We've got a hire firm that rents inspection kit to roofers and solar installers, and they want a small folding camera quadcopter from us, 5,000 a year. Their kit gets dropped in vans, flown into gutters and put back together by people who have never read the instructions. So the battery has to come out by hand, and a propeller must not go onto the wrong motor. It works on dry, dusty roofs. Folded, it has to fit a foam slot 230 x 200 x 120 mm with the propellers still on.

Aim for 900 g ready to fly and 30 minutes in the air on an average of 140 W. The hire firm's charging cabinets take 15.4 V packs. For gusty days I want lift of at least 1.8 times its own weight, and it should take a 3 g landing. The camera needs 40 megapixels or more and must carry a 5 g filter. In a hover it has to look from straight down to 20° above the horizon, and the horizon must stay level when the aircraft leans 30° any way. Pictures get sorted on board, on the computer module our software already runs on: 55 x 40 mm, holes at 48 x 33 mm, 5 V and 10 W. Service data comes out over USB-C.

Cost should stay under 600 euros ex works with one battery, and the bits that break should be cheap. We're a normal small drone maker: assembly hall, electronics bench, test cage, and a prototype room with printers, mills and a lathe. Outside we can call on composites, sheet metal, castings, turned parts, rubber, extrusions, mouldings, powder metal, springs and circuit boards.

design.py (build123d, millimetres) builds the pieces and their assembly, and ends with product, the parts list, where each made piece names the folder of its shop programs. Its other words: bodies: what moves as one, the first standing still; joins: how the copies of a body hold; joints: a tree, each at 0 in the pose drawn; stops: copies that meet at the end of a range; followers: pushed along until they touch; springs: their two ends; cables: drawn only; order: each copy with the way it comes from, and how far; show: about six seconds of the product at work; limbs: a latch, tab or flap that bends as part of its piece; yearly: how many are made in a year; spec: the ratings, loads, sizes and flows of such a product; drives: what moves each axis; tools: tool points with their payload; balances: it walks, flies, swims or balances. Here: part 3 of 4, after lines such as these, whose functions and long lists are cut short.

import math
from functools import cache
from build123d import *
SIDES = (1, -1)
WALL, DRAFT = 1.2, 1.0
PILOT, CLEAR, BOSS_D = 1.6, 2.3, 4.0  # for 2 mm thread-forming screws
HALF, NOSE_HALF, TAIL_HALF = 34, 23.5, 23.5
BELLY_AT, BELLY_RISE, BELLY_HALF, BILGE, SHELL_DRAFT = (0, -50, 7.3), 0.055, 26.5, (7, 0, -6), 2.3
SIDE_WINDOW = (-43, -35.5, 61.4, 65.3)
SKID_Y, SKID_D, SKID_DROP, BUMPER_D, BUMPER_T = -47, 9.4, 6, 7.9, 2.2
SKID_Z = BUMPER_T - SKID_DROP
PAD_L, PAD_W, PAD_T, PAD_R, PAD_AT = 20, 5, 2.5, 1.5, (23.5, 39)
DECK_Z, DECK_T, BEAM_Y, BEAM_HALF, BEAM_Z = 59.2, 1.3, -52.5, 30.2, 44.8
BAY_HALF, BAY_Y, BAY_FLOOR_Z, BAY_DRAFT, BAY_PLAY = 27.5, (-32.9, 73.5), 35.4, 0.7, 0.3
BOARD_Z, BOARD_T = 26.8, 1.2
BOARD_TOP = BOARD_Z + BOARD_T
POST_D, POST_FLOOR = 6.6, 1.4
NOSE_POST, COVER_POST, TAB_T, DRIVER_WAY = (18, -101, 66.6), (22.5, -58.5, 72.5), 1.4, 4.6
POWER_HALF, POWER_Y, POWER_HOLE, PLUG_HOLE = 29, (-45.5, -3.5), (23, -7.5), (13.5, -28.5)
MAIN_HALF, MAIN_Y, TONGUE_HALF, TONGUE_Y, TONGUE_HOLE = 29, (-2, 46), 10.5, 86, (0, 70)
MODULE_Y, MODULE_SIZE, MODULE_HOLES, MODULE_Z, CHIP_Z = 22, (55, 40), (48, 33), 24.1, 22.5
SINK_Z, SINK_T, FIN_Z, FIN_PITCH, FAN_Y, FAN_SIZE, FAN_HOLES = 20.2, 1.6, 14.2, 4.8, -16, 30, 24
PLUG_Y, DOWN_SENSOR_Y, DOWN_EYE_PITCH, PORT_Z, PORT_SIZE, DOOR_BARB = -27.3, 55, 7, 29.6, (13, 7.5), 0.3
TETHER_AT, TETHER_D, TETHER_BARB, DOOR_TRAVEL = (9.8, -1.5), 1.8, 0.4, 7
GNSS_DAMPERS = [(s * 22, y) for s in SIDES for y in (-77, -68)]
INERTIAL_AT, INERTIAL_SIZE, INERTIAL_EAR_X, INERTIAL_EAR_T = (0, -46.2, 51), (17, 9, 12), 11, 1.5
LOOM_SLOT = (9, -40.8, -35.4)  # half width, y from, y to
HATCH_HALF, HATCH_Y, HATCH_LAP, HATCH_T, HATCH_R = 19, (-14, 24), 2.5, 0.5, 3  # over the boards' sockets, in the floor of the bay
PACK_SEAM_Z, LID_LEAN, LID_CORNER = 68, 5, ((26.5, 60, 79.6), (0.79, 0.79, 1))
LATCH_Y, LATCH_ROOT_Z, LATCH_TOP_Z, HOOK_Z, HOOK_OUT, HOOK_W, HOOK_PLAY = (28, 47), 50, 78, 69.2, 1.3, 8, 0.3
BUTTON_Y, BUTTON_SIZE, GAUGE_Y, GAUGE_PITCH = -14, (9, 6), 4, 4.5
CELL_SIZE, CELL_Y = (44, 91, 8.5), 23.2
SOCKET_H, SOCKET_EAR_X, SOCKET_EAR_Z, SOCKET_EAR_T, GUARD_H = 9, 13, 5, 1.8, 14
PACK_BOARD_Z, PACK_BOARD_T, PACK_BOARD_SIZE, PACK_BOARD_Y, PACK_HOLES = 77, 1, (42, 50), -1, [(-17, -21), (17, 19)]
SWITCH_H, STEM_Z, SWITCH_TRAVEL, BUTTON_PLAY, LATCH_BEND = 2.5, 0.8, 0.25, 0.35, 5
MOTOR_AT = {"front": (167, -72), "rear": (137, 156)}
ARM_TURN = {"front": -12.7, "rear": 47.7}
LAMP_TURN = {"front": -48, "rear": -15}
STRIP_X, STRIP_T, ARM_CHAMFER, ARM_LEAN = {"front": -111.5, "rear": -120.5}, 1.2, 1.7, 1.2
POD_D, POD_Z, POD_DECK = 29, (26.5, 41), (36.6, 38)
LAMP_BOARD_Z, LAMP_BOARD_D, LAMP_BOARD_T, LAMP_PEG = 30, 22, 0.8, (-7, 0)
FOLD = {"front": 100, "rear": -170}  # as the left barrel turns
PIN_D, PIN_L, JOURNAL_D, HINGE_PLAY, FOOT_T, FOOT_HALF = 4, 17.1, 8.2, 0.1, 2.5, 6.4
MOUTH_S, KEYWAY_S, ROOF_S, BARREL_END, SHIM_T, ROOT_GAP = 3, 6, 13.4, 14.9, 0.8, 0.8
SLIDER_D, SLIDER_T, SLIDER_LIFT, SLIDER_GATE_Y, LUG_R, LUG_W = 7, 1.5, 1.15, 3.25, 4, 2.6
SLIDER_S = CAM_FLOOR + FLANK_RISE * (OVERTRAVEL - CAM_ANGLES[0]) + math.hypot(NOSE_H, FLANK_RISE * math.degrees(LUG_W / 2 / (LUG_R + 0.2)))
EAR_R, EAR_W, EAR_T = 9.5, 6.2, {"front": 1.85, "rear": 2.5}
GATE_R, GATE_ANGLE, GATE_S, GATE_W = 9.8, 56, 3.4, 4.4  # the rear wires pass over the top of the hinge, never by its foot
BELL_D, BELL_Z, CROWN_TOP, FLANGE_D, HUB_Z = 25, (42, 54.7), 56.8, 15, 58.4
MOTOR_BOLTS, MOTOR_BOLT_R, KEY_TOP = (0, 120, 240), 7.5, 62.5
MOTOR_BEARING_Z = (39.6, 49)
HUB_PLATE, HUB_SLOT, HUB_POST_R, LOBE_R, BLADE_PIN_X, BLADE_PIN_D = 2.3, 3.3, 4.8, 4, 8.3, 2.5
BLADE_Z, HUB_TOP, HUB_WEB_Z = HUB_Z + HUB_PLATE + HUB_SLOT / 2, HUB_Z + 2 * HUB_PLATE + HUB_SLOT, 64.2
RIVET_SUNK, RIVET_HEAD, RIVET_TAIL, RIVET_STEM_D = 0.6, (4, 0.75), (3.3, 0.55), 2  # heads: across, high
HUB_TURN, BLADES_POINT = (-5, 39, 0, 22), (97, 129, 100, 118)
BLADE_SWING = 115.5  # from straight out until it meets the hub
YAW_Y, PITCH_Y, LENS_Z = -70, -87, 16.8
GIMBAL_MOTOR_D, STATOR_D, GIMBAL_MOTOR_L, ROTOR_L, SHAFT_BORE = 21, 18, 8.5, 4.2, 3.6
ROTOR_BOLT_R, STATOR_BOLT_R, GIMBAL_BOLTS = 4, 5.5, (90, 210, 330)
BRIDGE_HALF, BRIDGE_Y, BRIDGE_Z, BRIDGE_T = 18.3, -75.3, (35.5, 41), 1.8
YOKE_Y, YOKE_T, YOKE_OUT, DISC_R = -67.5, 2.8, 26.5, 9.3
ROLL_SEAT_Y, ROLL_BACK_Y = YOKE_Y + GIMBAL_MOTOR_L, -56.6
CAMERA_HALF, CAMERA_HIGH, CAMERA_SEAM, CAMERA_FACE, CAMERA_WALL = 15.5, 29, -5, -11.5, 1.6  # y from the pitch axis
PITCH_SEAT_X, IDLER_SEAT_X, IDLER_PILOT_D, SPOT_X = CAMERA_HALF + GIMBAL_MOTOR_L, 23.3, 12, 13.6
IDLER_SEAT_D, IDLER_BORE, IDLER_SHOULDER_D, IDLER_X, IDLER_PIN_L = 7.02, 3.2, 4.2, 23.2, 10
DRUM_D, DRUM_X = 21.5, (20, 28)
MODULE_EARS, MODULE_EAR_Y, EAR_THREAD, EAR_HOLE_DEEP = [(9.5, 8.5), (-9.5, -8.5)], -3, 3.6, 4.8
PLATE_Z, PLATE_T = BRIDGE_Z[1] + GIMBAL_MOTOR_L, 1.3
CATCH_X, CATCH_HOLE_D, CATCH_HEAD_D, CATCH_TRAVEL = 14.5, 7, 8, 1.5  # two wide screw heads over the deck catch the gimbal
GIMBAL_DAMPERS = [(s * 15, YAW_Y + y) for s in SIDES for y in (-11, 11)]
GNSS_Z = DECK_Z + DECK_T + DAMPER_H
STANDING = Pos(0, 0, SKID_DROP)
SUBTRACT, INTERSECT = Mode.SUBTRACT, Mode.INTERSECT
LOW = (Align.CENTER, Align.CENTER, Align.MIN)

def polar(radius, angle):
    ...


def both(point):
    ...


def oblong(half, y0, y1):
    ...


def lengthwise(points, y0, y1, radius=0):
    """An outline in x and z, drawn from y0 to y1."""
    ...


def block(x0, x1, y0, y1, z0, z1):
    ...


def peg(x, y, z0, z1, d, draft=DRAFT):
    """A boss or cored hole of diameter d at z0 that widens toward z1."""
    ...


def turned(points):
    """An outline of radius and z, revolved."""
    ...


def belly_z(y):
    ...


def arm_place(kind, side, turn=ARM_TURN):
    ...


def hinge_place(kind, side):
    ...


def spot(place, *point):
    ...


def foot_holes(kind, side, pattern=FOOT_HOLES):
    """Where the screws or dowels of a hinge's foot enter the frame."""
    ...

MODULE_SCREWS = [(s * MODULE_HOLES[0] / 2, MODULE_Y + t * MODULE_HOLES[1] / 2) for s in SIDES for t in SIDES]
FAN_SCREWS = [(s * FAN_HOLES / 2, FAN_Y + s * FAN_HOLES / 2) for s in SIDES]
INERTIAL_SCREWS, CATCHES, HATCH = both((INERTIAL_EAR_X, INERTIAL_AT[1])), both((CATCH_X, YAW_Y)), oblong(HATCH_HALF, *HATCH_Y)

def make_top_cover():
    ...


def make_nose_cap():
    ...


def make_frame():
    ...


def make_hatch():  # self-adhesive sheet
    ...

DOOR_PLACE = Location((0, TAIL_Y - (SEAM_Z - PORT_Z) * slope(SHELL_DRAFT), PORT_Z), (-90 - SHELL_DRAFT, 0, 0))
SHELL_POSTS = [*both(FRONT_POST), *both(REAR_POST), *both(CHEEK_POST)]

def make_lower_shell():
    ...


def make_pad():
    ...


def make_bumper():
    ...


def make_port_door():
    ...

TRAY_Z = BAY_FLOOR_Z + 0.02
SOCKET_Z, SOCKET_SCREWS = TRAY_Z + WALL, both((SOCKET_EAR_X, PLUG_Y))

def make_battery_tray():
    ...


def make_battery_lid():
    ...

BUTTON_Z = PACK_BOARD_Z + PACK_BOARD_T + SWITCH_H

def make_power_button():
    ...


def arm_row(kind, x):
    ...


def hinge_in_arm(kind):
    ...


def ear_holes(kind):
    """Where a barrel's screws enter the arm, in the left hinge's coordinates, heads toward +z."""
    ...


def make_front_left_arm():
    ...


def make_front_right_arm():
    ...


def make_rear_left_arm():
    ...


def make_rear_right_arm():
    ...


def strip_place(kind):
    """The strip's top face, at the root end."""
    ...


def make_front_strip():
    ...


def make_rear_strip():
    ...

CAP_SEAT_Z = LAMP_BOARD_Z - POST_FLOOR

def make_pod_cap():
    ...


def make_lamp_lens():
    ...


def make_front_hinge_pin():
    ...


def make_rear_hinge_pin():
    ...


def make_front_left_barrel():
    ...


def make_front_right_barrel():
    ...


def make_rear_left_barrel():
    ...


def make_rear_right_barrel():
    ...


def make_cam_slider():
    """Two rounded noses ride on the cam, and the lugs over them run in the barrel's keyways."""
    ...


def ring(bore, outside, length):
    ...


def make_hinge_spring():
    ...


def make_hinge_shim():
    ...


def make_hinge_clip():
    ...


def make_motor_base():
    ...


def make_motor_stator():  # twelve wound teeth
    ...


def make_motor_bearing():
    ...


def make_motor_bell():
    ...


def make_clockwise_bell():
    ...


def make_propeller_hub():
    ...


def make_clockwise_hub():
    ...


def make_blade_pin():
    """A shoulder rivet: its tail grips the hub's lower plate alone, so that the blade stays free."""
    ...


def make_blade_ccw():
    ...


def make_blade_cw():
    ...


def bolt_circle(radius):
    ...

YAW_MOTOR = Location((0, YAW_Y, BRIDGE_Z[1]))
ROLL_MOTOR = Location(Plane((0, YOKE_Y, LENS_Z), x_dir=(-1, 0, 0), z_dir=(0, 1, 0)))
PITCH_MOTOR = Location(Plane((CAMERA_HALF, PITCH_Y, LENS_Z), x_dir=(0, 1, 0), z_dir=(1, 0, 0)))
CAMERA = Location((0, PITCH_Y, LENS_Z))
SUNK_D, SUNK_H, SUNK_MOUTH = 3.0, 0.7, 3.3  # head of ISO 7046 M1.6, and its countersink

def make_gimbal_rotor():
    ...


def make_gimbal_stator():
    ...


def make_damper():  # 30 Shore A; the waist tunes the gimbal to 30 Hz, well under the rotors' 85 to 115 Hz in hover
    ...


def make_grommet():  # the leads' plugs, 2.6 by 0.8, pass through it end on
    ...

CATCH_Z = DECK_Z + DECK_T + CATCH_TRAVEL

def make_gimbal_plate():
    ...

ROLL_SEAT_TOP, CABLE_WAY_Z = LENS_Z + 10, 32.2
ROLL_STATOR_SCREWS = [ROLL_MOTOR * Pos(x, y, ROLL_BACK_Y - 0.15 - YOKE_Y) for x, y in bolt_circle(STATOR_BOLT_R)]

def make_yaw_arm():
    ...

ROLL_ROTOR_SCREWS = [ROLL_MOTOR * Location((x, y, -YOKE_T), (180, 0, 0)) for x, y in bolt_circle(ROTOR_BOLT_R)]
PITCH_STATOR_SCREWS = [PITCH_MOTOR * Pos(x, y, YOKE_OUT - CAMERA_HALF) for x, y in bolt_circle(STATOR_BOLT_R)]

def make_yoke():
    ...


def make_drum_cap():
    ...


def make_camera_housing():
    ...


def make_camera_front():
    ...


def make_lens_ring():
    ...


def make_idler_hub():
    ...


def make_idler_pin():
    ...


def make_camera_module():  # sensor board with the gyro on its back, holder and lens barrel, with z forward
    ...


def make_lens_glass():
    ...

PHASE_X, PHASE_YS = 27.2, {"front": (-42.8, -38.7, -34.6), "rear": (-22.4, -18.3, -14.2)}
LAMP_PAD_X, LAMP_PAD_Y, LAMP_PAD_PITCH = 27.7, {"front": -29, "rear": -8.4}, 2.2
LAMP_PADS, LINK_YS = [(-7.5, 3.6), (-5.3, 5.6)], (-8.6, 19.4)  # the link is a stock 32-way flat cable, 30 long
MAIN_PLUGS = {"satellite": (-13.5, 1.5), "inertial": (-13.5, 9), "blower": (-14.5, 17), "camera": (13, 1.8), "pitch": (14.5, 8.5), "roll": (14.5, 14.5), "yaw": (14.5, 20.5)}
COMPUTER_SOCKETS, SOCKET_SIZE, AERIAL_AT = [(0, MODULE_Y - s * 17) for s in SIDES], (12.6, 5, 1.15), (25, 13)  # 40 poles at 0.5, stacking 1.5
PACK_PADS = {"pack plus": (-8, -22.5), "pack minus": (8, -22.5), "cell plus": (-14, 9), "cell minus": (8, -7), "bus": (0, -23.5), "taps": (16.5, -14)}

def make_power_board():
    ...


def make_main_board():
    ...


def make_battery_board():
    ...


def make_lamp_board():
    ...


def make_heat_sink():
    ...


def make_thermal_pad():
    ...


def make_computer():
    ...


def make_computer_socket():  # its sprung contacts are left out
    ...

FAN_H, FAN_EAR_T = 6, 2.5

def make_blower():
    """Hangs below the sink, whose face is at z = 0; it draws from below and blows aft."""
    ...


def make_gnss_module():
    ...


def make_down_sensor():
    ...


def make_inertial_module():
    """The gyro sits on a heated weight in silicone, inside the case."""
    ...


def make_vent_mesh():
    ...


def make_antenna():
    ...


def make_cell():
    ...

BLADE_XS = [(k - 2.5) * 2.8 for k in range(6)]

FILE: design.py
def make_battery_plug():
    with BuildPart() as plug:
        add(block(-10, 10, -2.8, 2.8, 0, BAY_FLOOR_Z - 0.2 - BOARD_TOP))
        for x in BLADE_XS:
            add(lengthwise([(x - 0.4, 1), (x + 0.4, 1), (x + 0.4, 13.7), (x + 0.1, 14.5), (x - 0.1, 14.5), (x - 0.4, 13.7)], -1.8, 1.8))
    return plug.part


def make_battery_socket():  # its sprung contacts, which float in the slots and grip the blades, are left out
    with BuildPart() as socket:
        add([block(-10, 10, -3, 3, 0, SOCKET_H), block(-8.7, 8.7, -2.5, 2.5, -1, 0)])
        with BuildSketch(Plane.XY.offset(SOCKET_EAR_Z)):
            SlotCenterToCenter(2 * SOCKET_EAR_X, 5)
        extrude(amount=SOCKET_EAR_T)
        with GridLocations(2 * SOCKET_EAR_X, 0, 2, 1):
            Hole(CLEAR / 2)
        for x in BLADE_XS:
            add(lengthwise([(x - 1.1, -1), (x + 1.1, -1), (x + 0.75, 0), (x + 0.75, 7), (x - 0.75, 7), (x - 0.75, 0)], -2.15, 2.15), mode=SUBTRACT)
    return socket.part


def make_power_switch():
    with BuildPart() as switch:
        Box(5.1, 5.1, 1.5, align=LOW)
        add(peg(0, 0, STEM_Z - SWITCH_TRAVEL, SWITCH_H, 2.1, 0), mode=SUBTRACT)
    return switch.part


def make_switch_stem():
    with BuildPart() as stem:
        with Locations((0, 0, STEM_Z)):
            Cylinder(1, SWITCH_H - STEM_Z, align=LOW)
    return stem.part


def make_usb_socket():  # USB-C receptacle, 8.94 x 3.26
    with BuildPart() as socket:
        add(lengthwise(oblong(4.47, 0, 3.26), -7.3, 0, 1.3))
        add(lengthwise(oblong(4.17, 0.35, 2.91), -6.2, 0, 1.1), mode=SUBTRACT)
        add(block(-3.3, 3.3, -6.5, -1.5, 1.3, 1.96))
    return socket.part


def pan_screw(d, length, head_d, head_h, point=0.0):
    tip = [(0.1 * d, -length), (d / 2, point - length)] if point else [(0.38 * d, -length), (d / 2, 0.12 * d - length)]
    with BuildPart() as screw:
        add(turned([(0, -length), *tip, (d / 2, 0), (head_d / 2, 0), (head_d / 2, 0.5 * head_h), (0.32 * head_d, head_h), (0, head_h)]))
        for w, h in ((d, 0.22 * d), (0.22 * d, d)):
            add(block(-w / 2, w / 2, -h / 2, h / 2, 0.4 * head_h, head_h), mode=SUBTRACT)
    return screw.part


def tapping_screw(length, d=2):
    return pan_screw(d, length, 1.9 * d, 0.83 * d, 0.8 * d)


def make_catch_screw():
    with BuildPart() as screw:
        add(tapping_screw(8))
        Cylinder(CATCH_HEAD_D / 2, 0.6, align=LOW)
    return screw.part


def make_sunk_screw():
    with BuildPart() as screw:
        add(turned([(0, -5), (0.6, -5), (0.8, -4.8), (0.8, -SUNK_H - 0.15), (SUNK_D / 2, -0.15), (SUNK_D / 2, -0.05), (0, -0.05)]))
        add([block(-0.8, 0.8, -0.18, 0.18, -0.7, 0), block(-0.18, 0.18, -0.8, 0.8, -0.7, 0)], mode=SUBTRACT)
    return screw.part


def make_hub_screw():
    with BuildPart() as screw:
        add(turned([(0, -6), (1, -6), (1.25, -5.7), (1.25, 0), (2.25, 0), (2.25, 2.25), (2.05, 2.5), (0, 2.5)]))
        with BuildSketch(Plane.XY.offset(2.5)):
            RegularPolygon(1, 6, major_radius=False)
        extrude(amount=-1.3, mode=SUBTRACT)
    return screw.part


# ---------------------------------------------------------------- Places
CORNERS = [(kind, side) for kind in ("front", "rear") for side in SIDES]  # copies 1 to 4 of every piece of an arm
ARMS = [arm_place(*c) for c in CORNERS]
HINGES = [hinge_place(*c) for c in CORNERS]
LAMPS = [arm_place(*c, LAMP_TURN) for c in CORNERS]
HUBS = [Location((side * MOTOR_AT[kind][0], MOTOR_AT[kind][1], 0), (0, 0, turn)) for (kind, side), turn in zip(CORNERS, HUB_TURN)]
PIVOTS = [hub * Pos(s * BLADE_PIN_X, 0, 0) for hub in HUBS for s in SIDES]
BLADES = [pivot * Location((0, 0, BLADE_Z), (0, 0, BLADES_POINT[k // 2] - HUB_TURN[k // 2])) for k, pivot in enumerate(PIVOTS)]
SPIN = (1, -1, -1, 1)  # anticlockwise from above is 1; the front motors' reaction presses their arms against the open stops
SLIDERS = [hinge * Location((0, 0, SLIDER_S), (0, 0, -side * FOLD[kind] / 2)) for hinge, (kind, side) in zip(HINGES, CORNERS)]
FORWARD = CAMERA * Rot(90, 0, 0)
SUNK = [*ROLL_STATOR_SCREWS, *ROLL_ROTOR_SCREWS, *PITCH_STATOR_SCREWS]
ANTENNA_X = -65
# Where the gimbal's cables turn out of a bore: under the bridge, twice behind the yaw arm, before the yoke and inside the camera
GROMMETS = [Location(Plane(at, z_dir=out)) for at, out in (
    ((0, YAW_Y, BRIDGE_Z[1] - BRIDGE_T), (0, 0, -1)), ((0, ROLL_BACK_Y + 0.2, CABLE_WAY_Z), (0, 1, 0)), ((0, ROLL_BACK_Y - 0.05, LENS_Z), (0, 1, 0)),
    ((0, YOKE_Y - YOKE_T, LENS_Z), (0, -1, 0)), ((SPOT_X, PITCH_Y, LENS_Z), (-1, 0, 0)))]


def upward(x, y, z):
    """A screw that is driven from below."""
    return Location((x, y, z), (180, 0, 0))


def ear_screws(k):
    kind, side = CORNERS[k]
    holes = [Location(((p := h.position).X, side * p.Y, p.Z), h.orientation) for h in ear_holes(kind)]
    return [HINGES[k] * hole * Pos(0, 0, EAR_T[kind]) for hole in holes]


def on_belly(x, y):
    return Location((x, y, belly_z(y)), (180 + math.degrees(math.atan(BELLY_RISE)), 0, 0)) * Rot(0, 0, 90)


def antenna_place(k):
    return ARMS[k] * strip_place("front") * Pos(ANTENNA_X - STRIP_X["front"], 0, 0)


if __name__ == "__main__":
    tapping_5, tapping_6, tapping_8, tapping_12 = map(tapping_screw, (5, 6, 8, 12))
    m2, m16, sunk, hub_screw = pan_screw(2, 5, 4, 1.6), pan_screw(1.6, 4, 3.2, 1.3), make_sunk_screw(), make_hub_screw()
    hinge_screw, catch_screw, computer_socket = tapping_screw(8, 2.5), make_catch_screw(), make_computer_socket()
    pad, damper, cell, drum_cap, vent_mesh, antenna = make_pad(), make_damper(), make_cell(), make_drum_cap(), make_vent_mesh(), make_antenna()
    front_strip, rear_strip, pod_cap, lamp_lens, lamp_board = make_front_strip(), make_rear_strip(), make_pod_cap(), make_lamp_lens(), make_lamp_board()
    front_pin, rear_pin, slider = make_front_hinge_pin(), make_rear_hinge_pin(), make_cam_slider()
    spring, shim, clip = make_hinge_spring(), make_hinge_shim(), make_hinge_clip()
    motor_base, motor_stator, motor_bearing, bell_cw, bell_ccw = make_motor_base(), make_motor_stator(), make_motor_bearing(), make_clockwise_bell(), make_motor_bell()
    hub_cw, hub_ccw, blade_pin, blade_cw, blade_ccw = make_clockwise_hub(), make_propeller_hub(), make_blade_pin(), make_blade_cw(), make_blade_ccw()
    gimbal_rotor, gimbal_stator, grommet = make_gimbal_rotor(), make_gimbal_stator(), make_grommet()
    window = (HALF - 1.69, sum(SIDE_WINDOW[:2]) / 2, sum(SIDE_WINDOW[2:]) / 2)
    assembly = Compound(children=[
        Location() * make_frame(),  # Frame-1
        Location() * make_top_cover(),  # Top cover-1
        Location() * make_nose_cap(),  # Nose cap-1
        Location() * make_lower_shell(),  # Lower shell-1
        DOOR_PLACE * make_port_door(),  # Port door-1
        *[on_belly(*p) * pad for p in both(PAD_AT)],  # Landing pad
        upward(0, SKID_Y, SKID_Z) * make_bumper(),  # Skid bumper-1
        Pos(0, sum(HATCH_Y) / 2, BAY_FLOOR_Z - HATCH_T - 0.1) * make_hatch(),  # Hatch-1
        *[upward(x, y, z - POST_FLOOR) * tapping_8 for x, y, z in (*both(NOSE_POST), *both(COVER_POST))],  # Cover screw
        *[upward(x, y, z - POST_FLOOR) * tapping_8 for x, y, z in SHELL_POSTS],  # Shell screw
        Location() * make_battery_tray(),  # Battery tray-1
        Location() * make_battery_lid(),  # Battery lid-1

        *[Pos(0, CELL_Y, TRAY_Z + WALL + k * CELL_SIZE[2]) * cell for k in range(4)],  # Cell
        Pos(0, 0, PACK_BOARD_Z) * make_battery_board(),  # Battery board-1
        *[upward(x, y, PACK_BOARD_Z) * tapping_5 for x, y in PACK_HOLES],  # Battery screw
        Pos(0, BUTTON_Y, PACK_BOARD_Z + PACK_BOARD_T) * make_power_switch(),  # Power switch-1
        Pos(0, BUTTON_Y, PACK_BOARD_Z + PACK_BOARD_T) * make_switch_stem(),  # Switch stem-1
        Pos(0, BUTTON_Y, BUTTON_Z) * make_power_button(),  # Power button-1
        Pos(0, PLUG_Y, SOCKET_Z) * make_battery_socket(),  # Battery socket-1
        *[Pos(x, y, SOCKET_Z + SOCKET_EAR_Z + SOCKET_EAR_T) * tapping_6 for x, y in SOCKET_SCREWS],  # Socket screw
        Pos(0, PLUG_Y, BOARD_TOP) * make_battery_plug(),  # Battery plug-1
        Pos(0, 0, BOARD_Z) * make_power_board(),  # Power board-1
        Pos(0, 0, BOARD_Z) * make_main_board(),  # Main board-1
        *[upward(x, y, BOARD_Z) * tapping_6 for x, y in (*both(POWER_HOLE), TONGUE_HOLE, *both(PLUG_HOLE))],  # Board screw
        Pos(0, TONGUE_Y + 0.6, BOARD_TOP) * make_usb_socket(),  # USB socket-1
        Location() * make_down_sensor(),  # Downward sensor-1
        *[Pos(x, y, BOARD_Z) * computer_socket for x, y in COMPUTER_SOCKETS],  # Computer socket
        Location() * make_computer(),  # Computer-1
        Pos(0, MODULE_Y, SINK_Z + SINK_T) * make_thermal_pad(),  # Thermal pad-1
        Location() * make_heat_sink(),  # Heat sink-1
        *[upward(x, y, SINK_Z) * tapping_12 for x, y in MODULE_SCREWS],  # Sink screw
        Pos(0, FAN_Y, SINK_Z) * make_blower(),  # Blower-1
        *[upward(x, y, SINK_Z - FAN_EAR_T) * m2 for x, y in FAN_SCREWS],  # Blower screw
        Pos(0, 0, GNSS_Z) * make_gnss_module(),  # Satellite module-1
        *[Location(Plane(at, x_dir=(0, 1, 0), z_dir=(at[0], 0, 0))) * vent_mesh for at in both(window)],  # Vent mesh
        Pos(*INERTIAL_AT) * make_inertial_module(),  # Inertial module-1
        *[Pos(x, y, INERTIAL_AT[2] + INERTIAL_EAR_T) * tapping_6 for x, y in INERTIAL_SCREWS],  # Inertial screw
        *[Pos(x, y, CATCH_Z) * catch_screw for x, y in CATCHES],  # Catch screw
        *[Pos(x, y, z) * damper for z, places in ((PLATE_Z + PLATE_T, GIMBAL_DAMPERS), (DECK_Z + DECK_T, GNSS_DAMPERS)) for x, y in places],  # Damper
        ARMS[0] * make_front_left_arm(),  # Front left arm-1
        ARMS[1] * make_front_right_arm(),  # Front right arm-1
        ARMS[2] * make_rear_left_arm(),  # Rear left arm-1
        ARMS[3] * make_rear_right_arm(),  # Rear right arm-1
        *[place * strip_place("front") * front_strip for place in ARMS[:2]],  # Front strip
        *[place * strip_place("rear") * rear_strip for place in ARMS[2:]],  # Rear strip
        *[antenna_place(k) * antenna for k in range(2)],  # Antenna
        *[place * pod_cap for place in LAMPS],  # Pod cap
        *[place * lamp_lens for place in LAMPS],  # Lamp lens
        *[place * Pos(0, 0, LAMP_BOARD_Z) * lamp_board for place in LAMPS],  # Lamp board
        *[place * upward(0, 0, CAP_SEAT_Z) * tapping_8 for place in LAMPS],  # Cap screw
        *[place * front_pin for place in HINGES[:2]],  # Front hinge pin
        *[place * rear_pin for place in HINGES[2:]],  # Rear hinge pin
        HINGES[0] * make_front_left_barrel(),  # Front left barrel-1
        HINGES[1] * make_front_right_barrel(),  # Front right barrel-1
        HINGES[2] * make_rear_left_barrel(),  # Rear left barrel-1
        HINGES[3] * make_rear_right_barrel(),  # Rear right barrel-1
        *[place * slider for place in SLIDERS],  # Cam slider
        *[place * Pos(0, 0, SLIDER_S + SLIDER_T) * spring for place in HINGES],  # Hinge spring
        *[place * Pos(0, 0, BARREL_END) * shim for place in HINGES],  # Hinge shim
        *[place * Location((0, 0, BARREL_END + SHIM_T), (0, 0, 90)) * clip for place in HINGES],  # Hinge clip
        *[upward(p.X, p.Y, p.Z - FOOT_T) * hinge_screw for corner in CORNERS for p in foot_holes(*corner)],  # Foot screw
        *[place * hinge_screw for k in range(4) for place in ear_screws(k)],  # Ear screw
        *[place * motor_base for place in ARMS],  # Motor base
        *[place * motor_stator for place in ARMS],  # Motor stator
        *[place * Pos(0, 0, z) * motor_bearing for place in ARMS for z in MOTOR_BEARING_Z],  # Motor bearing
        *[place * bell_ccw for place, spin in zip(HUBS, SPIN) if spin > 0],  # Motor bell
        *[place * bell_cw for place, spin in zip(HUBS, SPIN) if spin < 0],  # Clockwise bell
        *[place * upward(*polar(MOTOR_BOLT_R, a), POD_DECK[0]) * m2 for place in ARMS for a in MOTOR_BOLTS],  # Motor screw
        *[place * hub_ccw for place, spin in zip(HUBS, SPIN) if spin > 0],  # Propeller hub
        *[place * hub_cw for place, spin in zip(HUBS, SPIN) if spin < 0],  # Clockwise hub
        *[place * Pos(0, 0, HUB_WEB_Z) * hub_screw for place in HUBS],  # Hub screw
        *[place * Pos(0, 0, HUB_TOP - RIVET_SUNK) * blade_pin for place in PIVOTS],  # Blade pin
        *[place * blade_cw for k, place in enumerate(BLADES) if SPIN[k // 2] < 0],  # Clockwise blade
        *[place * blade_ccw for k, place in enumerate(BLADES) if SPIN[k // 2] > 0],  # Anticlockwise blade
        Pos(0, YAW_Y, PLATE_Z) * make_gimbal_plate(),  # Gimbal plate-1
        *[place * gimbal_stator for place in (YAW_MOTOR, ROLL_MOTOR, PITCH_MOTOR)],  # Gimbal stator
        *[place * gimbal_rotor for place in (YAW_MOTOR, ROLL_MOTOR, PITCH_MOTOR)],  # Gimbal rotor
        Location() * make_yaw_arm(),  # Yaw arm-1
        Location() * make_yoke(),  # Yoke-1
        *[YAW_MOTOR * Pos(x, y, GIMBAL_MOTOR_L + PLATE_T) * m16 for x, y in bolt_circle(STATOR_BOLT_R)],  # Gimbal screw
        *[YAW_MOTOR * upward(x, y, -BRIDGE_T) * m16 for x, y in bolt_circle(ROTOR_BOLT_R)],  # Gimbal screw
        *[PITCH_MOTOR * upward(x, y, SPOT_X - CAMERA_HALF) * m16 for x, y in bolt_circle(ROTOR_BOLT_R)],  # Gimbal screw
        *[FORWARD * upward(x, y, -MODULE_EAR_Y - 1.2) * m16 for x, y in MODULE_EARS],  # Gimbal screw
        *[place * sunk for place in SUNK],  # Sunk screw
        *[place * grommet for place in GROMMETS],  # Grommet
        *[Location(Plane((s * DRUM_X[0], PITCH_Y, LENS_Z), x_dir=(0, 1, 0), z_dir=(s, 0, 0))) * drum_cap for s in SIDES],  # Drum cap
        CAMERA * make_camera_housing(),  # Camera housing-1
        FORWARD * make_camera_front(),  # Camera front-1
        FORWARD * Pos(0, 0, -CAMERA_FACE) * make_lens_ring(),  # Lens ring-1
        FORWARD * make_camera_module(),  # Camera module-1
        FORWARD * Pos(0, 0, 0.7 - CAMERA_FACE) * make_lens_glass(),  # Lens glass-1
        CAMERA * Location((-CAMERA_HALF, 0, 0), (0, -90, 0)) * make_idler_hub(),  # Idler hub-1
        CAMERA * Location((-IDLER_X, 0, 0), (0, -90, 0)) * ring(4.6, 7, 3),  # Idler outer ring-1
        CAMERA * Location((-IDLER_X, 0, 0), (0, -90, 0)) * ring(3, 4.3, 3),  # Idler inner ring-1
        CAMERA * Location((-IDLER_X - 3, 0, 0), (0, 90, 0)) * make_idler_pin(),  # Idler pin-1
    ])
    assembly.move(STANDING)


# ---------------------------------------------------------------- Product
def made(name, material, finish, **more):
    return {name: {"folder": name.lower().replace(" ", "_"), "material": material, "finish": finish, **more}}


def copies(name, *numbers):
    return [f"{name}-{n}" for n in numbers]


def xyz(vector):
    return [round(v, 3) for v in vector]


def stood(*point):
    """A point of the drone as it stands on the floor."""
    return xyz(spot(STANDING, *point))


def way(place, *direction):
    return xyz(spot(place, *direction) - place.position)


def tapped(points, z0, z1, d, pitch):
    return [{"male": False, "d": d, "pitch": pitch, "from": [x, y, z0], "to": [x, y, z1]} for x, y in points]


GREY, DARK, METAL = "#2c2f35 plastic", "#1c1e21 plastic", "#26282c paint"
MOTOR, GIMBAL_MOTOR = "brushless outrunner motor 2007 800 rpm/V 15.4 V 150 W", "brushless gimbal motor 21 x 8.5, hollow shaft, Hall sensors, 5 V 3 W"
CAMERA_UNIT = "camera module 48 MP with 24 mm lens, four MIPI lanes and a six-axis gyro, 3.3 V 1 W"
NAMES = [f"{kind} {'left' if side > 0 else 'right'}" for kind, side in CORNERS]
ARM_COPIES = [f"{name.capitalize()} arm-1" for name in NAMES]
BARREL_COPIES = [f"{name.capitalize()} barrel-1" for name in NAMES]
PIN_COPIES = copies("Front hinge pin", 1, 2) + copies("Rear hinge pin", 1, 2)
STRIP_COPIES = copies("Front strip", 1, 2) + copies("Rear strip", 1, 2)
EAR_COPIES = [copies("Ear screw", *numbers) for numbers in ((1,), (2,), (3, 4), (5, 6))]
BELL_COPIES = ["Motor bell-1", *copies("Clockwise bell", 1, 2), "Motor bell-2"]
HUB_COPIES = ["Propeller hub-1", *copies("Clockwise hub", 1, 2), "Propeller hub-2"]
BLADE_COPIES = copies("Anticlockwise blade", 1, 2) + copies("Clockwise blade", 1, 2, 3, 4) + copies("Anticlockwise blade", 3, 4)
UP, DOWN, AHEAD, AFT, LEFT, RIGHT = [0, 0, 1], [0, 0, -1], [0, -1, 0], [0, 1, 0], [1, 0, 0], [-1, 0, 0]

pieces = {
    **made("Frame", "PA6-GF30", GREY), **made("Top cover", "PC-ABS", GREY), **made("Nose cap", "PC-ABS", GREY), **made("Lower shell", "PC-ABS", GREY),
    **made("Port door", "TPE", DARK), **made("Landing pad", "rubber EPDM", "black rubber"), **made("Damper", "silicone", "black rubber"),
    **made("Grommet", "silicone", "black rubber"), **made("Hatch", "PC", DARK),
    **made("Battery tray", "PC-ABS V0", GREY), **made("Battery lid", "PC-ABS V0", GREY), **made("Power button", "PC-ABS V0", GREY),
    **{k: v for name in NAMES for k, v in made(f"{name.capitalize()} arm", "PA6-GF30", GREY).items()},
    **made("Front strip", "PA6-GF30", GREY), **made("Rear strip", "PA6-GF30", GREY), **made("Pod cap", "PC-ABS", GREY),
    **made("Lamp lens", "PC", "#ff2a2a plastic"),  # tinted red right through, and lets the light pass
    **{k: v for name in NAMES for k, v in made(f"{name.capitalize()} barrel", "stainless steel 420", "blackened steel").items()},
    **made("Front hinge pin", "stainless steel 420", "blackened steel"), **made("Rear hinge pin", "stainless steel 420", "blackened steel"),
    **made("Cam slider", "stainless steel 420", "stainless steel"), **made("Hinge spring", "spring steel", "steel"),
    **made("Propeller hub", "PA6-GF30", DARK), **made("Clockwise hub", "PA6-GF30", DARK), **made("Blade pin", "stainless steel 304", "blackened steel", set=True),
    **made("Clockwise blade", "PC", "clear"), **made("Anticlockwise blade", "PC", "clear"),
    **made("Gimbal plate", "PC", DARK), **made("Drum cap", "PC-ABS", GREY), **made("Yaw arm", "aluminium A380", METAL), **made("Yoke", "aluminium A380", METAL),
    **made("Camera housing", "aluminium A380", METAL), **made("Camera front", "aluminium A380", METAL, threads=tapped(MODULE_EARS, -MODULE_EAR_Y, EAR_THREAD - MODULE_EAR_Y, 1.6, 0.35)),
    **made("Lens ring", "aluminium 6061-T6", "#3a3d42 anodised"), **made("Idler hub", "aluminium 6061-T6", "#3a3d42 anodised"),
    **made("Heat sink", "aluminium A380", "aluminium", threads=tapped(FAN_SCREWS, SINK_Z, MODULE_Z, 2, 0.4)),
    **{k: v for name in ("Power", "Main", "Battery", "Lamp") for k, v in made(f"{name} board", "FR4", "green").items()},
    **{name: {"bought": f"TAPPING 2x{length}", "finish": "blackened steel"} for name, length in
       (("Cover screw", 8), ("Shell screw", 8), ("Cap screw", 8), ("Board screw", 6), ("Socket screw", 6), ("Inertial screw", 6), ("Battery screw", 5), ("Sink screw", 12))},
    **{name: {"bought": "TAPPING 2.5x8", "finish": "blackened steel"} for name in ("Foot screw", "Ear screw")},
    "Catch screw": {"bought": "washer-head screw for plastics 2 x 8, head 8", "material": "steel", "finish": "blackened steel",
                    "threads": [{"male": True, "d": 2, "pitch": -0.9, "from": [0, 0, 0], "to": [0, 0, -8]}]},
    "Skid bumper": {"bought": "self-adhesive rubber bumper 7.9 x 2.2", "material": "rubber", "finish": "black rubber", "grams": 0.12},
    "Motor screw": {"bought": "ISO7045 M2x5"}, "Blower screw": {"bought": "ISO7045 M2x5"}, "Gimbal screw": {"bought": "ISO7045 M1.6x4", "finish": "blackened steel"},
    "Hub screw": {"bought": "ISO4762 M2.5x6", "finish": "blackened steel"},
    "Sunk screw": {"bought": "countersunk screw ISO 7046 M1.6 x 5", "material": "steel", "finish": "blackened steel",
                   "threads": [{"male": True, "d": 1.6, "pitch": 0.35, "from": [0, 0, -0.85], "to": [0, 0, -5]}]},
    "Hinge shim": {"bought": "NYLON M4"}, "Hinge clip": {"bought": "DIN6799 3.2"}, "Idler pin": {"bought": "ISO2338 3x10"},
    "Idler outer ring": {"bought": "BEARING 683"}, "Idler inner ring": {"bought": "BEARING 683"},
    "Motor base": {"bought": MOTOR, "material": "aluminium", "finish": METAL, "grams": 2.2,
                   "threads": tapped([polar(MOTOR_BOLT_R, a) for a in MOTOR_BOLTS], POD_DECK[1], POD_DECK[1] + 4, 2, 0.4)},
    "Motor stator": {"bought": MOTOR, "material": "copper", "finish": "copper", "grams": 13},
    "Motor bearing": {"bought": MOTOR, "material": "steel", "finish": "steel", "grams": 0.7},
    **{name: {"bought": MOTOR, "material": "aluminium", "finish": "#4a4d53 anodised", "grams": 15, "threads": tapped([(0, 0)], KEY_TOP, KEY_TOP - 5.5, 2.5, 0.45)}
       for name in ("Motor bell", "Clockwise bell")},
    "Gimbal stator": {"bought": GIMBAL_MOTOR, "material": "aluminium", "finish": METAL, "grams": 5,
                      "threads": tapped(bolt_circle(STATOR_BOLT_R), GIMBAL_MOTOR_L, GIMBAL_MOTOR_L - 3.5, 1.6, 0.35)},
    "Gimbal rotor": {"bought": GIMBAL_MOTOR, "material": "aluminium", "finish": "#3a3d42 anodised", "grams": 5, "threads": tapped(bolt_circle(ROTOR_BOLT_R), 0, 3.5, 1.6, 0.35)},
    "Camera module": {"bought": CAMERA_UNIT, "material": "PC", "finish": "black plastic", "grams": 8},
    "Lens glass": {"bought": CAMERA_UNIT, "material": "glass", "finish": "clear", "grams": 0.2},
    "Cell": {"bought": "lithium polymer pouch cell 3.85 V 4.8 Ah", "material": "aluminium", "finish": "aluminium", "grams": 74},
    "Battery plug": {"bought": "blade connector 6 poles 40 A, plug", "material": "PA6", "finish": "black plastic", "grams": 3},
    "Battery socket": {"bought": "blade connector 6 poles 40 A, socket", "material": "PA6", "finish": "black plastic", "grams": 3},
    "Power switch": {"bought": "tactile switch 5.1 x 5.1 x 2.5", "material": "PA6", "finish": "steel", "grams": 0.1},
    "Switch stem": {"bought": "tactile switch 5.1 x 5.1 x 2.5", "material": "PA6", "finish": "black plastic", "grams": 0.01},
    "USB socket": {"bought": "USB-C receptacle", "material": "steel", "finish": "steel", "grams": 0.8},
    "Computer": {"bought": "AI computer module 55 x 40 with video radio and 128 GB of storage, 5 V 10 W", "material": "FR4", "finish": "#14321e plastic", "grams": 18},
    "Computer socket": {"bought": "board-to-board receptacle 40 poles, 0.5 pitch, 1.5 high", "material": "PA6", "finish": "black plastic", "grams": 0.1},
    "Thermal pad": {"bought": "thermal pad 18 x 18 x 1, self-adhesive", "material": "silicone", "finish": "#5aa0d8 rubber", "grams": 0.9},
    "Blower": {"bought": "blower fan 30 x 30 x 6, 5 V 0.8 W", "material": "PBT", "finish": "black plastic", "grams": 6},
    "Satellite module": {"bought": "GNSS and compass module with 25 mm patch antenna, 5 V", "material": "FR4", "finish": "#c9a58a plastic", "grams": 14},
    "Downward sensor": {"bought": "optical flow and range sensor, 3.3 V", "material": "PC", "finish": "black plastic", "grams": 3},
    "Inertial module": {"bought": "inertial sensor module, heated and vibration-damped, 5 V 0.5 W", "material": "PC", "finish": "black plastic", "grams": 5},
    "Vent mesh": {"bought": "self-adhesive vent mesh", "material": "PET", "finish": "black plastic", "grams": 0.01},
    "Antenna": {"bought": "strip antenna 2.4 and 5.8 GHz", "material": "FR4", "finish": "black plastic", "grams": 0.6},
}

bodies = {"frame": ["Frame-1"]}
joints, stops, followers, springs, drives, joins, arms = [], [], [], [], [], [], []
ROTOR_RPM = 9800  # 6.2 N and 0.09 N m a rotor, at 7.7 A and 14.4 V: twice the weight in level flight, where the front pair carries 65 %
propellers, STOWED = [], {}
OPEN_BLADES = {f"{name} blade {letter}": HUB_TURN[k] + 180 * j - BLADES_POINT[k] for k, name in enumerate(NAMES) for j, letter in enumerate("AB")}
for k, (name, (kind, side), hinge) in enumerate(zip(NAMES, CORNERS, HINGES)):
    n, axis, fold = k + 1, way(hinge, 0, 0, 1), abs(FOLD[kind])
    base, stator, slider_copy, spring_copy = (f"{p}-{n}" for p in ("Motor base", "Motor stator", "Cam slider", "Hinge spring"))
    bell, hub_copy = BELL_COPIES[k], HUB_COPIES[k]
    bearings, motor_screws = copies("Motor bearing", 2 * n - 1, 2 * n), copies("Motor screw", 3 * n - 2, 3 * n - 1, 3 * n)
    pins, blades, aerial = copies("Blade pin", 2 * n - 1, 2 * n), BLADE_COPIES[2 * k:2 * n], copies("Antenna", n) * (kind == "front")
    lamp = [f"{p}-{n}" for p in ("Lamp board", "Lamp lens", "Pod cap", "Cap screw")]
    bodies[f"{name} arm"] = [ARM_COPIES[k], STRIP_COPIES[k], BARREL_COPIES[k], *EAR_COPIES[k], base, stator, *bearings, *motor_screws, *lamp, *aerial]
    bodies[f"{name} slider"] = [slider_copy]
    bodies[f"{name} rotor"] = [bell, hub_copy, f"Hub screw-{n}", *pins]
    # To fold an arm, its propeller is turned until the blades lie along it, a little outward
    stow = (ARM_TURN[kind] + 180 + (14 if kind == "front" else 0)) * side + (180 if side < 0 else 0) - BLADES_POINT[k]
    STOWED[f"{name} rotor"] = round((stow + 180) % 360 - 180)
    after = {f"{name} rotor": STOWED[f"{name} rotor"]}
    if kind == "front":
        after[f"{NAMES[k + 2]} fold"] = abs(FOLD["rear"])
    joints += [{"name": f"{name} fold", "type": "hinge", "on": "frame", "moves": f"{name} arm", "at": stood(*hinge.position), "axis": way(hinge, 0, 0, math.copysign(1, FOLD[kind] * side)),
                "range": [0, fold], "holds_by": [slider_copy, PIN_COPIES[k]], "after": after, "lifted": True},
               {"name": f"{name} detent", "type": "slide", "on": f"{name} arm", "moves": f"{name} slider", "at": stood(*SLIDERS[k].position), "axis": axis, "range": [0, SLIDER_LIFT]},
               {"name": f"{name} rotor", "type": "hinge", "on": f"{name} arm", "moves": f"{name} rotor", "at": stood(*spot(HUBS[k], 0, 0, BELL_Z[0])), "axis": UP}]
    stops += [{"joint": f"{name} fold", "at": at, "between": [BARREL_COPIES[k], PIN_COPIES[k]]} for at in (0, fold)]
    followers.append({"joint": f"{name} detent", "between": [slider_copy, PIN_COPIES[k]], "toward": -1})
    springs.append({"copy": spring_copy, "from": [f"{name} slider", stood(*spot(hinge, 0, 0, SLIDER_S + SLIDER_T))], "to": [f"{name} arm", stood(*spot(hinge, 0, 0, ROOF_S))]})
    drives.append({"joint": f"{name} rotor", "by": [stator, bell], "rated": 0.06, "peak": 0.11, "speed": 6 * ROTOR_RPM, "brake": False})
    for j, letter in enumerate("AB"):
        blade_name, other = f"{name} blade {letter}", f"{name} blade {'BA'[j]}"
        reach = [OPEN_BLADES[blade_name] - BLADE_SWING, OPEN_BLADES[blade_name] + BLADE_SWING]
        bodies[blade_name] = [blades[j]]
        joints.append({"name": blade_name, "type": "hinge", "on": f"{name} rotor", "moves": blade_name, "at": stood(*BLADES[2 * k + j].position), "axis": UP,
                       "range": reach, "after": {other: OPEN_BLADES[other]}, "holds_by": "load"})  # the spin holds it out; at rest it swings freely
        stops += [{"joint": blade_name, "at": at, "between": [blades[j], hub_copy]} for at in reach]
    joins += [[STRIP_COPIES[k], ARM_COPIES[k], "glue"], *([a, STRIP_COPIES[k], "glue"] for a in aerial), *([pin, hub_copy, "stake"] for pin in pins)]
    out = xyz(-Vector(axis)) if kind == "front" else DOWN
    arms += [{"group": f"{name} hinge", "steps": [
                  {"put": [PIN_COPIES[k]]}, *({"put": [c], "from": axis, "travel": 20} for c in (slider_copy, spring_copy, BARREL_COPIES[k], f"Hinge shim-{n}")),
                  {"put": [f"Hinge clip-{n}"], "from": way(hinge, 1, 0, 0), "travel": 10}]},
              {"group": f"{name} arm", "steps": [
                  {"put": [ARM_COPIES[k]]}, {"put": [base, stator, *bearings, bell], "from": UP, "travel": 10}, {"put": motor_screws, "from": DOWN, "travel": 15},
                  *({"put": [c], "from": DOWN, "travel": 15} for c in lamp),
                  {"group": f"{name} strip", "steps": [{"put": [STRIP_COPIES[k]]}, {"put": aerial, "from": UP, "travel": 5}]} if aerial else None,
                  {"put": [f"@{name} strip" if aerial else STRIP_COPIES[k]], "from": DOWN, "travel": 10},
                  {"put": [f"@{name} hinge"], "from": out, "travel": 20}, {"put": EAR_COPIES[k], "from": DOWN, "travel": 12}]},
              {"put": [f"@{name} arm"], "from": DOWN, "travel": 45}, {"put": copies("Foot screw", 3 * n - 2, 3 * n - 1, 3 * n), "from": DOWN, "travel": 15}]
    arms[-3]["steps"] = [step for step in arms[-3]["steps"] if step]
    propellers += [{"group": f"{name} propeller", "steps": [
                       {"put": [hub_copy]}, *({"put": [b], "from": way(HUBS[k], SIDES[j], 0, 0), "travel": 20} for j, b in enumerate(blades)), {"put": pins, "from": UP, "travel": 10}]},
                   {"put": [f"@{name} propeller"], "from": UP, "travel": 10}, {"put": [f"Hub screw-{n}"], "from": UP, "travel": 10}]

bodies.update({
    "yaw arm": ["Yaw arm-1", "Gimbal rotor-1", "Gimbal stator-2", *copies("Gimbal screw", 4, 5, 6), *copies("Sunk screw", 1, 2, 3), *copies("Grommet", 1, 2, 3)],
    "yoke": ["Yoke-1", "Gimbal rotor-2", "Gimbal stator-3", *copies("Sunk screw", *range(4, 10)), *copies("Drum cap", 1, 2), "Idler outer ring-1", "Grommet-4"],
    "camera": ["Camera housing-1", "Gimbal rotor-3", "Camera front-1", "Lens ring-1", "Camera module-1", "Lens glass-1", "Idler hub-1", "Idler inner ring-1", "Idler pin-1",
               *copies("Gimbal screw", *range(7, 12)), "Grommet-5"]})
# The ranges and speeds leave room for the airframe's own 35 degrees of tilt at 200 degrees a second; the drums and the yaw arm bound them
for n, (name, on, moves, at, axis, reach) in enumerate([("gimbal yaw", "frame", "yaw arm", YAW_MOTOR, UP, [-25, 25]), ("gimbal roll", "yaw arm", "yoke", ROLL_MOTOR, AFT, [-38, 38]),
                                                        ("gimbal pitch", "yoke", "camera", PITCH_MOTOR, RIGHT, [-103, 65])], 1):
    joints.append({"name": name, "type": "hinge", "on": on, "moves": moves, "at": stood(*at.position), "axis": axis, "range": reach})
    drives.append({"joint": name, "by": [f"Gimbal stator-{n}", f"Gimbal rotor-{n}"], "rated": 0.012, "peak": 0.025, "speed": 400, "brake": False})

bodies.update({
    "battery": ["Battery tray-1", "Battery lid-1", *copies("Cell", 1, 2, 3, 4), "Battery board-1", *copies("Battery screw", 1, 2), "Power switch-1", "Battery socket-1",
                *copies("Socket screw", 1, 2)],
    "power button": ["Power button-1", "Switch stem-1"], "port door": ["Port door-1"]})
limbs = [{"name": f"{name} latch", "of": "Battery tray-1", "at": stood(s * (BAY_HALF - 1.5), sum(LATCH_Y) / 2, LATCH_ROOT_Z), "axis": [0, -s, 0], "range": [0, LATCH_BEND],
          "box": [[s * BAY_HALF - 3, LATCH_Y[0] - 0.5, LATCH_ROOT_Z], [s * BAY_HALF + 3, LATCH_Y[1] + 0.5, LATCH_TOP_Z + 0.2]]} for name, s in (("left", 1), ("right", -1))]
joints += [{"name": "battery", "type": "slide", "on": "frame", "moves": "battery", "at": stood(0, CELL_Y, PACK_SEAM_Z), "axis": UP, "range": [0, 45], "comes_out": True,
            "after": {limb["name"]: LATCH_BEND for limb in limbs}, "holds_by": "hand"},  # seated, the two latches hold it; the hand only on its way
           {"name": "power button", "type": "slide", "on": "battery", "moves": "power button", "at": stood(0, BUTTON_Y, BUTTON_Z), "axis": DOWN, "range": [-BUTTON_PLAY, SWITCH_TRAVEL],
            "holds_by": ["Switch stem-1", "Power switch-1"]},  # the button only rests on the stem, which does not follow it upward
           {"name": "port door", "type": "slide", "on": "frame", "moves": "port door", "at": stood(*DOOR_PLACE.position), "axis": way(DOOR_PLACE, 0, 0, 1), "range": [0, DOOR_TRAVEL],
            "holds_by": ["Port door-1", "Lower shell-1"]}]  # drawn out, it swings aside on its tether
stops += [{"joint": "power button", "at": -BUTTON_PLAY, "between": ["Power button-1", "Battery lid-1"]}, {"joint": "power button", "at": SWITCH_TRAVEL, "between": ["Switch stem-1", "Power switch-1"]},
          {"joint": "battery", "at": 0, "between": ["Battery tray-1", "Frame-1"]}, *({"joint": "port door", "at": at, "between": ["Port door-1", "Lower shell-1"]} for at in (0, DOOR_TRAVEL))]

joins += [*([c, "Lower shell-1", "glue"] for c in (*copies("Landing pad", 1, 2), "Skid bumper-1")), ["Battery lid-1", "Battery tray-1", "glue"],
          ["Cell-1", "Battery tray-1", "glue"], *([f"Cell-{n + 1}", f"Cell-{n}", "glue"] for n in (1, 2, 3)), ["Power switch-1", "Battery board-1", "solder"],
          ["Battery plug-1", "Power board-1", "solder"], ["USB socket-1", "Main board-1", "solder"], ["Downward sensor-1", "Main board-1", "solder"],
          ["Thermal pad-1", "Heat sink-1", "glue"], *([c, "Frame-1", "glue"] for c in (*copies("Vent mesh", 1, 2), "Hatch-1")),
          *([c, "Main board-1", "solder"] for c in copies("Computer socket", 1, 2)),
          *([f"Damper-{n}", other, "snap"] for n in range(1, 9) for other in ("Frame-1", "Gimbal plate-1" if n < 5 else "Satellite module-1")),
          *([c, "Yoke-1", "glue"] for c in copies("Drum cap", 1, 2)), ["Idler outer ring-1", "Yoke-1", "glue"], ["Idler pin-1", "Idler hub-1", "glue"],
          ["Idler pin-1", "Idler inner ring-1", "press"], ["Idler hub-1", "Camera housing-1", "glue"], ["Camera front-1", "Camera housing-1", "glue"], ["Lens ring-1", "Camera front-1", "glue"],
          ["Lens glass-1", "Camera module-1", "glue"], *([f"Grommet-{n}", seat, "press"] for n, seat in enumerate(["Yaw arm-1"] * 3 + ["Yoke-1", "Camera housing-1"], 1))]
LOCKED = {"Hub screw": BELL_COPIES, "Motor screw": [f"Motor base-{k // 3 + 1}" for k in range(12)], "Blower screw": ["Heat sink-1"] * 2,
          "Gimbal screw": ["Gimbal stator-1"] * 3 + ["Gimbal rotor-1"] * 3 + ["Gimbal rotor-3"] * 3 + ["Camera front-1"] * 2,
          "Sunk screw": ["Gimbal stator-2"] * 3 + ["Gimbal rotor-2"] * 3 + ["Gimbal stator-3"] * 3}
joins += [[f"{screw}-{n}", thread, "glue"] for screw, threads in LOCKED.items() for n, thread in enumerate(threads, 1)]


def step(source, *names, travel=15):
    return {"put": list(names), "from": source, "travel": travel}


def gimbal_motor(n):
    return f"Gimbal stator-{n}", f"Gimbal rotor-{n}"


# The gimbal is hung while the deck lies open, and the leads of gimbal, inertial and satellite modules are laid before the boards go in
order = [
    {"put": ["Frame-1"]}, {"put": ["Vent mesh-1"], "path": [[-3, 0, 0], [0, 0, 15]]}, {"put": ["Vent mesh-2"], "path": [[3, 0, 0], [0, 0, 15]]},
    {"group": "camera front", "steps": [{"put": ["Camera front-1"]}, step(AHEAD, "Lens ring-1"), step(AFT, "Camera module-1", "Lens glass-1"), step(AFT, *copies("Gimbal screw", 10, 11))]},
    {"group": "camera", "steps": [{"put": ["Camera housing-1"]}, step(RIGHT, "Grommet-5", travel=35), step(LEFT, *gimbal_motor(3)), step(RIGHT, *copies("Gimbal screw", 7, 8, 9), travel=35),
                                  step(RIGHT, "Idler hub-1"), step(AHEAD, "@camera front", travel=20)]},
    {"group": "idler", "steps": [{"put": ["Idler pin-1"]}, step(RIGHT, "Idler outer ring-1", "Idler inner ring-1")]},
    {"group": "yoke", "steps": [{"put": ["Yoke-1"]}, step(AHEAD, "Grommet-4"), step(AFT, *gimbal_motor(2)), step(AHEAD, *copies("Sunk screw", 4, 5, 6)),
                                step(AHEAD, "@camera", travel=30), step(LEFT, *copies("Sunk screw", 7, 8, 9)), step(RIGHT, "@idler"), step(LEFT, "Drum cap-1"), step(RIGHT, "Drum cap-2")]},
    {"group": "gimbal", "steps": [{"put": ["Yaw arm-1"]}, step(DOWN, "Grommet-1"), step(AFT, *copies("Grommet", 2, 3)),
                                  step(UP, *gimbal_motor(1)), step(DOWN, *copies("Gimbal screw", 4, 5, 6), travel=35), step(UP, "Gimbal plate-1"),
                                  step(UP, *copies("Gimbal screw", 1, 2, 3)), step(UP, *copies("Damper", 1, 2, 3, 4)), step(AHEAD, "@yoke", travel=25), step(AFT, *copies("Sunk screw", 1, 2, 3))]},
    step(DOWN, "@gimbal", travel=65), step(UP, *copies("Catch screw", 1, 2)), step(UP, "Inertial module-1", travel=25), step(UP, *copies("Inertial screw", 1, 2), travel=25),
    step(UP, *copies("Damper", 5, 6, 7, 8)), step(UP, "Satellite module-1"),
    step(AHEAD, "Nose cap-1", travel=25), step(UP, "Top cover-1", travel=20), step(DOWN, *copies("Cover screw", 1, 2, 3, 4), travel=75), *arms,
    {"group": "power board", "steps": [{"put": ["Power board-1"]}, step(UP, "Battery plug-1")]},
    {"group": "main board", "steps": [{"put": ["Main board-1"]}, step(UP, "USB socket-1"), step(DOWN, "Downward sensor-1", *copies("Computer socket", 1, 2))]},
    step(DOWN, "@power board", travel=25), step(DOWN, "@main board", travel=25), step(DOWN, *copies("Board screw", *range(1, 6))), step(DOWN, "Computer-1"),
    {"group": "cooler", "steps": [{"put": ["Heat sink-1"]}, step(UP, "Thermal pad-1"), step(DOWN, "Blower-1"), step(DOWN, *copies("Blower screw", 1, 2))]},
    step(DOWN, "@cooler"), step(DOWN, *copies("Sink screw", 1, 2, 3, 4), travel=20), step(UP, "Hatch-1", travel=50),
    step(DOWN, "Lower shell-1", travel=55), step(DOWN, *copies("Shell screw", *range(1, 7)), travel=50),
    step(AFT, "Port door-1"), step(DOWN, *copies("Landing pad", 1, 2), "Skid bumper-1"), *propellers,
    {"group": "battery board", "steps": [{"put": ["Battery board-1"]}, step(UP, "Power switch-1", "Switch stem-1")]},
    {"group": "battery lid", "steps": [{"put": ["Battery lid-1"]}, step(DOWN, "Power button-1"), step(DOWN, "@battery board"), step(DOWN, *copies("Battery screw", 1, 2))]},
    {"group": "battery", "steps": [{"put": ["Battery tray-1"]}, step(UP, "Battery socket-1", travel=45), step(UP, *copies("Socket screw", 1, 2), travel=45),
                                   *(step(UP, f"Cell-{n}", travel=45) for n in (1, 2, 3, 4)), step(UP, "@battery lid")]},
    step(UP, "@battery", travel=50)]


def lead(d, colour, *runs):
    """runs: a body, a place, then points with their headings."""
    return {"d": d, "finish": f"{colour} rubber", "through": [[body, stood(*spot(place, *p)), way(place, *Vector(h).normalized())] for body, place, *points in runs for p, h in points]}


ARM_WIRES = [(1.4, "black"), (1.4, "red"), (1.4, "white"), (0.6, "red"), (0.6, "black"), (0.8, "black")]  # three phases, the lamp's plus and minus, the antenna's coax
LANE_PITCH, BUNDLE = 1.45, [(0.82, 0), (0.82, 120), (0.82, 240), (1.25, 60), (1.25, 180)]  # radius and angle of each wire in a rear arm's bundle
SIDE_GAP_X, LOOP_Y, LOOP_Z = 30.5, 63, 51


def rear_bundle(wire):
    """A wire of the left rear bundle: three points in the arm, the gate, the service loop in the body's side, and the run forward."""
    inside = [((-112, -3.4, 42), (-1, 0, 0.08)), ((-124, -3.75, 43), RIGHT), ((-143, -3.75, 43.1), RIGHT)]
    points = [(spot(ARMS[2], *p), way(ARMS[2], *h)) for p, h in inside] + [(spot(HINGES[2], *polar(GATE_R, GATE_ANGLE), GATE_S), way(HINGES[2], 0.25, 0, -1))]
    points += [((SIDE_GAP_X, LOOP_Y, LOOP_Z), (0, 0.35, 1)), ((SIDE_GAP_X, LOOP_Y - 8, LOOP_Z + 9), AHEAD), ((SIDE_GAP_X, 30, 55), (0, -1, -0.4)), ((SIDE_GAP_X - 0.2, 2, 40), (0, -1, -0.5))]
    (a, b), up, out = polar(*BUNDLE[wire]), Vector(UP), []
    for point, heading in points:
        heading = Vector(heading).normalized()
        up = (up - heading * up.dot(heading)).normalized()
        out.append((tuple(Vector(point) + up * a + heading.cross(up) * b), tuple(heading)))
    return out

def arm_lead(k, wire):
    (kind, side), body, here = CORNERS[k], f"{NAMES[k]} arm", Location()
    flip = lambda points: [((p[0], side * p[1], p[2]), (h[0], side * h[1], h[2])) for p, h in points]
    hand = lambda points: [((side * p[0], *p[1:]), (side * h[0], *h[1:])) for p, h in points]
    lane, beside = (0, 1, 2, 3, 3, 4)[wire], (0, 0, 0, -0.3, 0.3, 0)[wire]
    rise, inward = LANE_PITCH * lane, (-1, 0, 0.08)
    if lane < 3:  # the four stators are alike: the order of the leads on the board's pads gives each motor its sense of rotation
        y, pad = side * LANE_PITCH * (lane - 1), (PHASE_X, PHASE_YS[kind][::side * SPIN[k]][lane], BOARD_TOP + 0.7)
        start = [((-8.3, y, 42.7), DOWN), ((-8.3, y, 38.4), DOWN), ((-12.5, y, 34.2), RIGHT), ((-20, y, 35), inward)]
    elif lane == 3:
        a, b, z = spot(ARMS[k].inverse() * LAMPS[k], *LAMP_PADS[wire - 3], LAMP_BOARD_Z + LAMP_BOARD_T + 0.3)
        pad = (LAMP_PAD_X, LAMP_PAD_Y[kind] + math.copysign(LAMP_PAD_PITCH / 2, beside), BOARD_TOP + 0.3)
        start = [((a, side * b, z), (-12 - a, 2 - side * b, 1)), ((-20, 3 + beside, 35), (-1, 0, 0.3))]
    else:
        start = [((ANTENNA_X - 23, 0, arm_row(kind, ANTENNA_X - 23)[2] + 2.4), (-1, 0, 0.15))]
    if kind == "front":
        x, drop_y = hinge_in_arm(kind).position.X, -37.2 + 1.6 * lane + beside
        inside = flip([*start, ((x + 16, 5.1 + beside, 42.4 + rise), inward), ((x + 2, 5.35 + beside, 43.3 + rise), inward),
                       ((x - 2.8, 6.8 + beside, 43.6 + rise), (-0.6, 0.8, 0))])
        onward = [((32.4, drop_y + 0.4 - 0.3 * lane, 41.4 + rise), (-0.4, 0.3, -1)), ((31.2, drop_y, 37), DOWN), ((31, drop_y, 33.5), (-0.1, 0, -1))]
        onward += [(pad, (-1, (pad[1] - drop_y) / 4, -0.6))] if lane < 4 else [((30.5, -20, 25), AFT), ((29, 6, 23.2), (-0.2, 1, 0)), ((AERIAL_AT[0] + 1.1, AERIAL_AT[1] - 1, 23.2), (-0.7, 0.7, 0))]
        return [(body, ARMS[k], *inside), ("frame", here, *hand(onward))]
    bundle = hand(rear_bundle(wire))
    onward = hand([((SIDE_GAP_X - 0.3 + beside, pad[1] + 4, 33.5), (-0.1, -0.8, -0.6)), (pad, (-0.7, -0.3, -0.6))])
    return [(body, ARMS[k], *flip(start)), (body, here, *bundle[:4]), ("frame", here, *bundle[4:], *onward)]


def to_plug(name, slot_x, aside=0):
    """The last stretch of a lead: down through the cross beam, and under the battery bay to its socket on the main board."""
    x, y = MAIN_PLUGS[name]
    lane, slot_y = math.copysign(18, x) + aside, sum(LOOM_SLOT[1:]) / 2
    return [((slot_x, slot_y, 54), DOWN), ((slot_x, slot_y, 42), DOWN), ((lane * 0.7, slot_y + 1.5, 33.5), (x, 6, -6)), ((lane, -29, 31.6), AFT), ((lane, -17, 31.6), AFT),
            ((x + aside, y - 7, 31.8), AFT), ((x + aside, y - 1.5, BOARD_TOP + 1.4), (0, 1, -0.4))]


def to_pack_pad(name, d):
    return (*PACK_PADS[name], PACK_BOARD_Z - d / 2), (0, 1, 0.8)


def gimbal_lead(d, colour, name, dz):
    """From the camera or a motor through the hollow shafts to its own plug on the main board."""
    z, here, x, first = LENS_Z + dz, Location(), 2 * dz, ("camera", "pitch", "roll", "yaw").index(name)
    runs = [[("camera", here, ((8, PITCH_Y + 7, z), (0.6, -1, 0)), ((14, PITCH_Y, z), LEFT), ((18, PITCH_Y, z), LEFT)), ("yoke", here, ((23.3, PITCH_Y, z), LEFT))],
            [("yoke", here, ((25.9, PITCH_Y + 2.6, z), AFT), ((25.9, -71.6, z), AFT), ((22, YOKE_Y + 0.7, z), RIGHT), ((15, YOKE_Y - 0.3, LENS_Z + 4.3 + dz), (-1, -0.6, 0.2)),
              ((10, YOKE_Y - YOKE_T - 0.8, LENS_Z + 3.6 + dz), (-1, -0.1, -0.4)), ((2, YOKE_Y - YOKE_T - 1.2, z), RIGHT), ((-0.6, YOKE_Y - 1.4, z), AFT)),
             ("yaw arm", here, ((dz, ROLL_SEAT_Y + 1, LENS_Z - 0.5), AFT))],
            [("yaw arm", here, ((dz, ROLL_BACK_Y + 1.5, LENS_Z + 2.4), UP), ((dz, ROLL_BACK_Y + 1.5, CABLE_WAY_Z - 2.2), UP), ((dz, ROLL_BACK_Y - 1.1, CABLE_WAY_Z + 0.5), AHEAD),
              ((dz, YAW_Y + 5, 33), AHEAD), ((dz, YAW_Y, 38.5), UP), ((dz, YAW_Y, 44), UP))],
            [("frame", here, ((dz, YAW_Y, PLATE_Z - 0.3), UP), ((x, YAW_Y + 1, 58), UP), ((x, YAW_Y + 6, 62.5), AFT), ((x + 3, -46, 62), AFT), *to_plug(name, x + 5, 1.5 * dz))]]
    return lead(d, colour, *(run for part in runs[first:] for run in part))


def fixed_lead(d, colour, *points, body="frame"):
    return lead(d, colour, (body, Location(), *points))
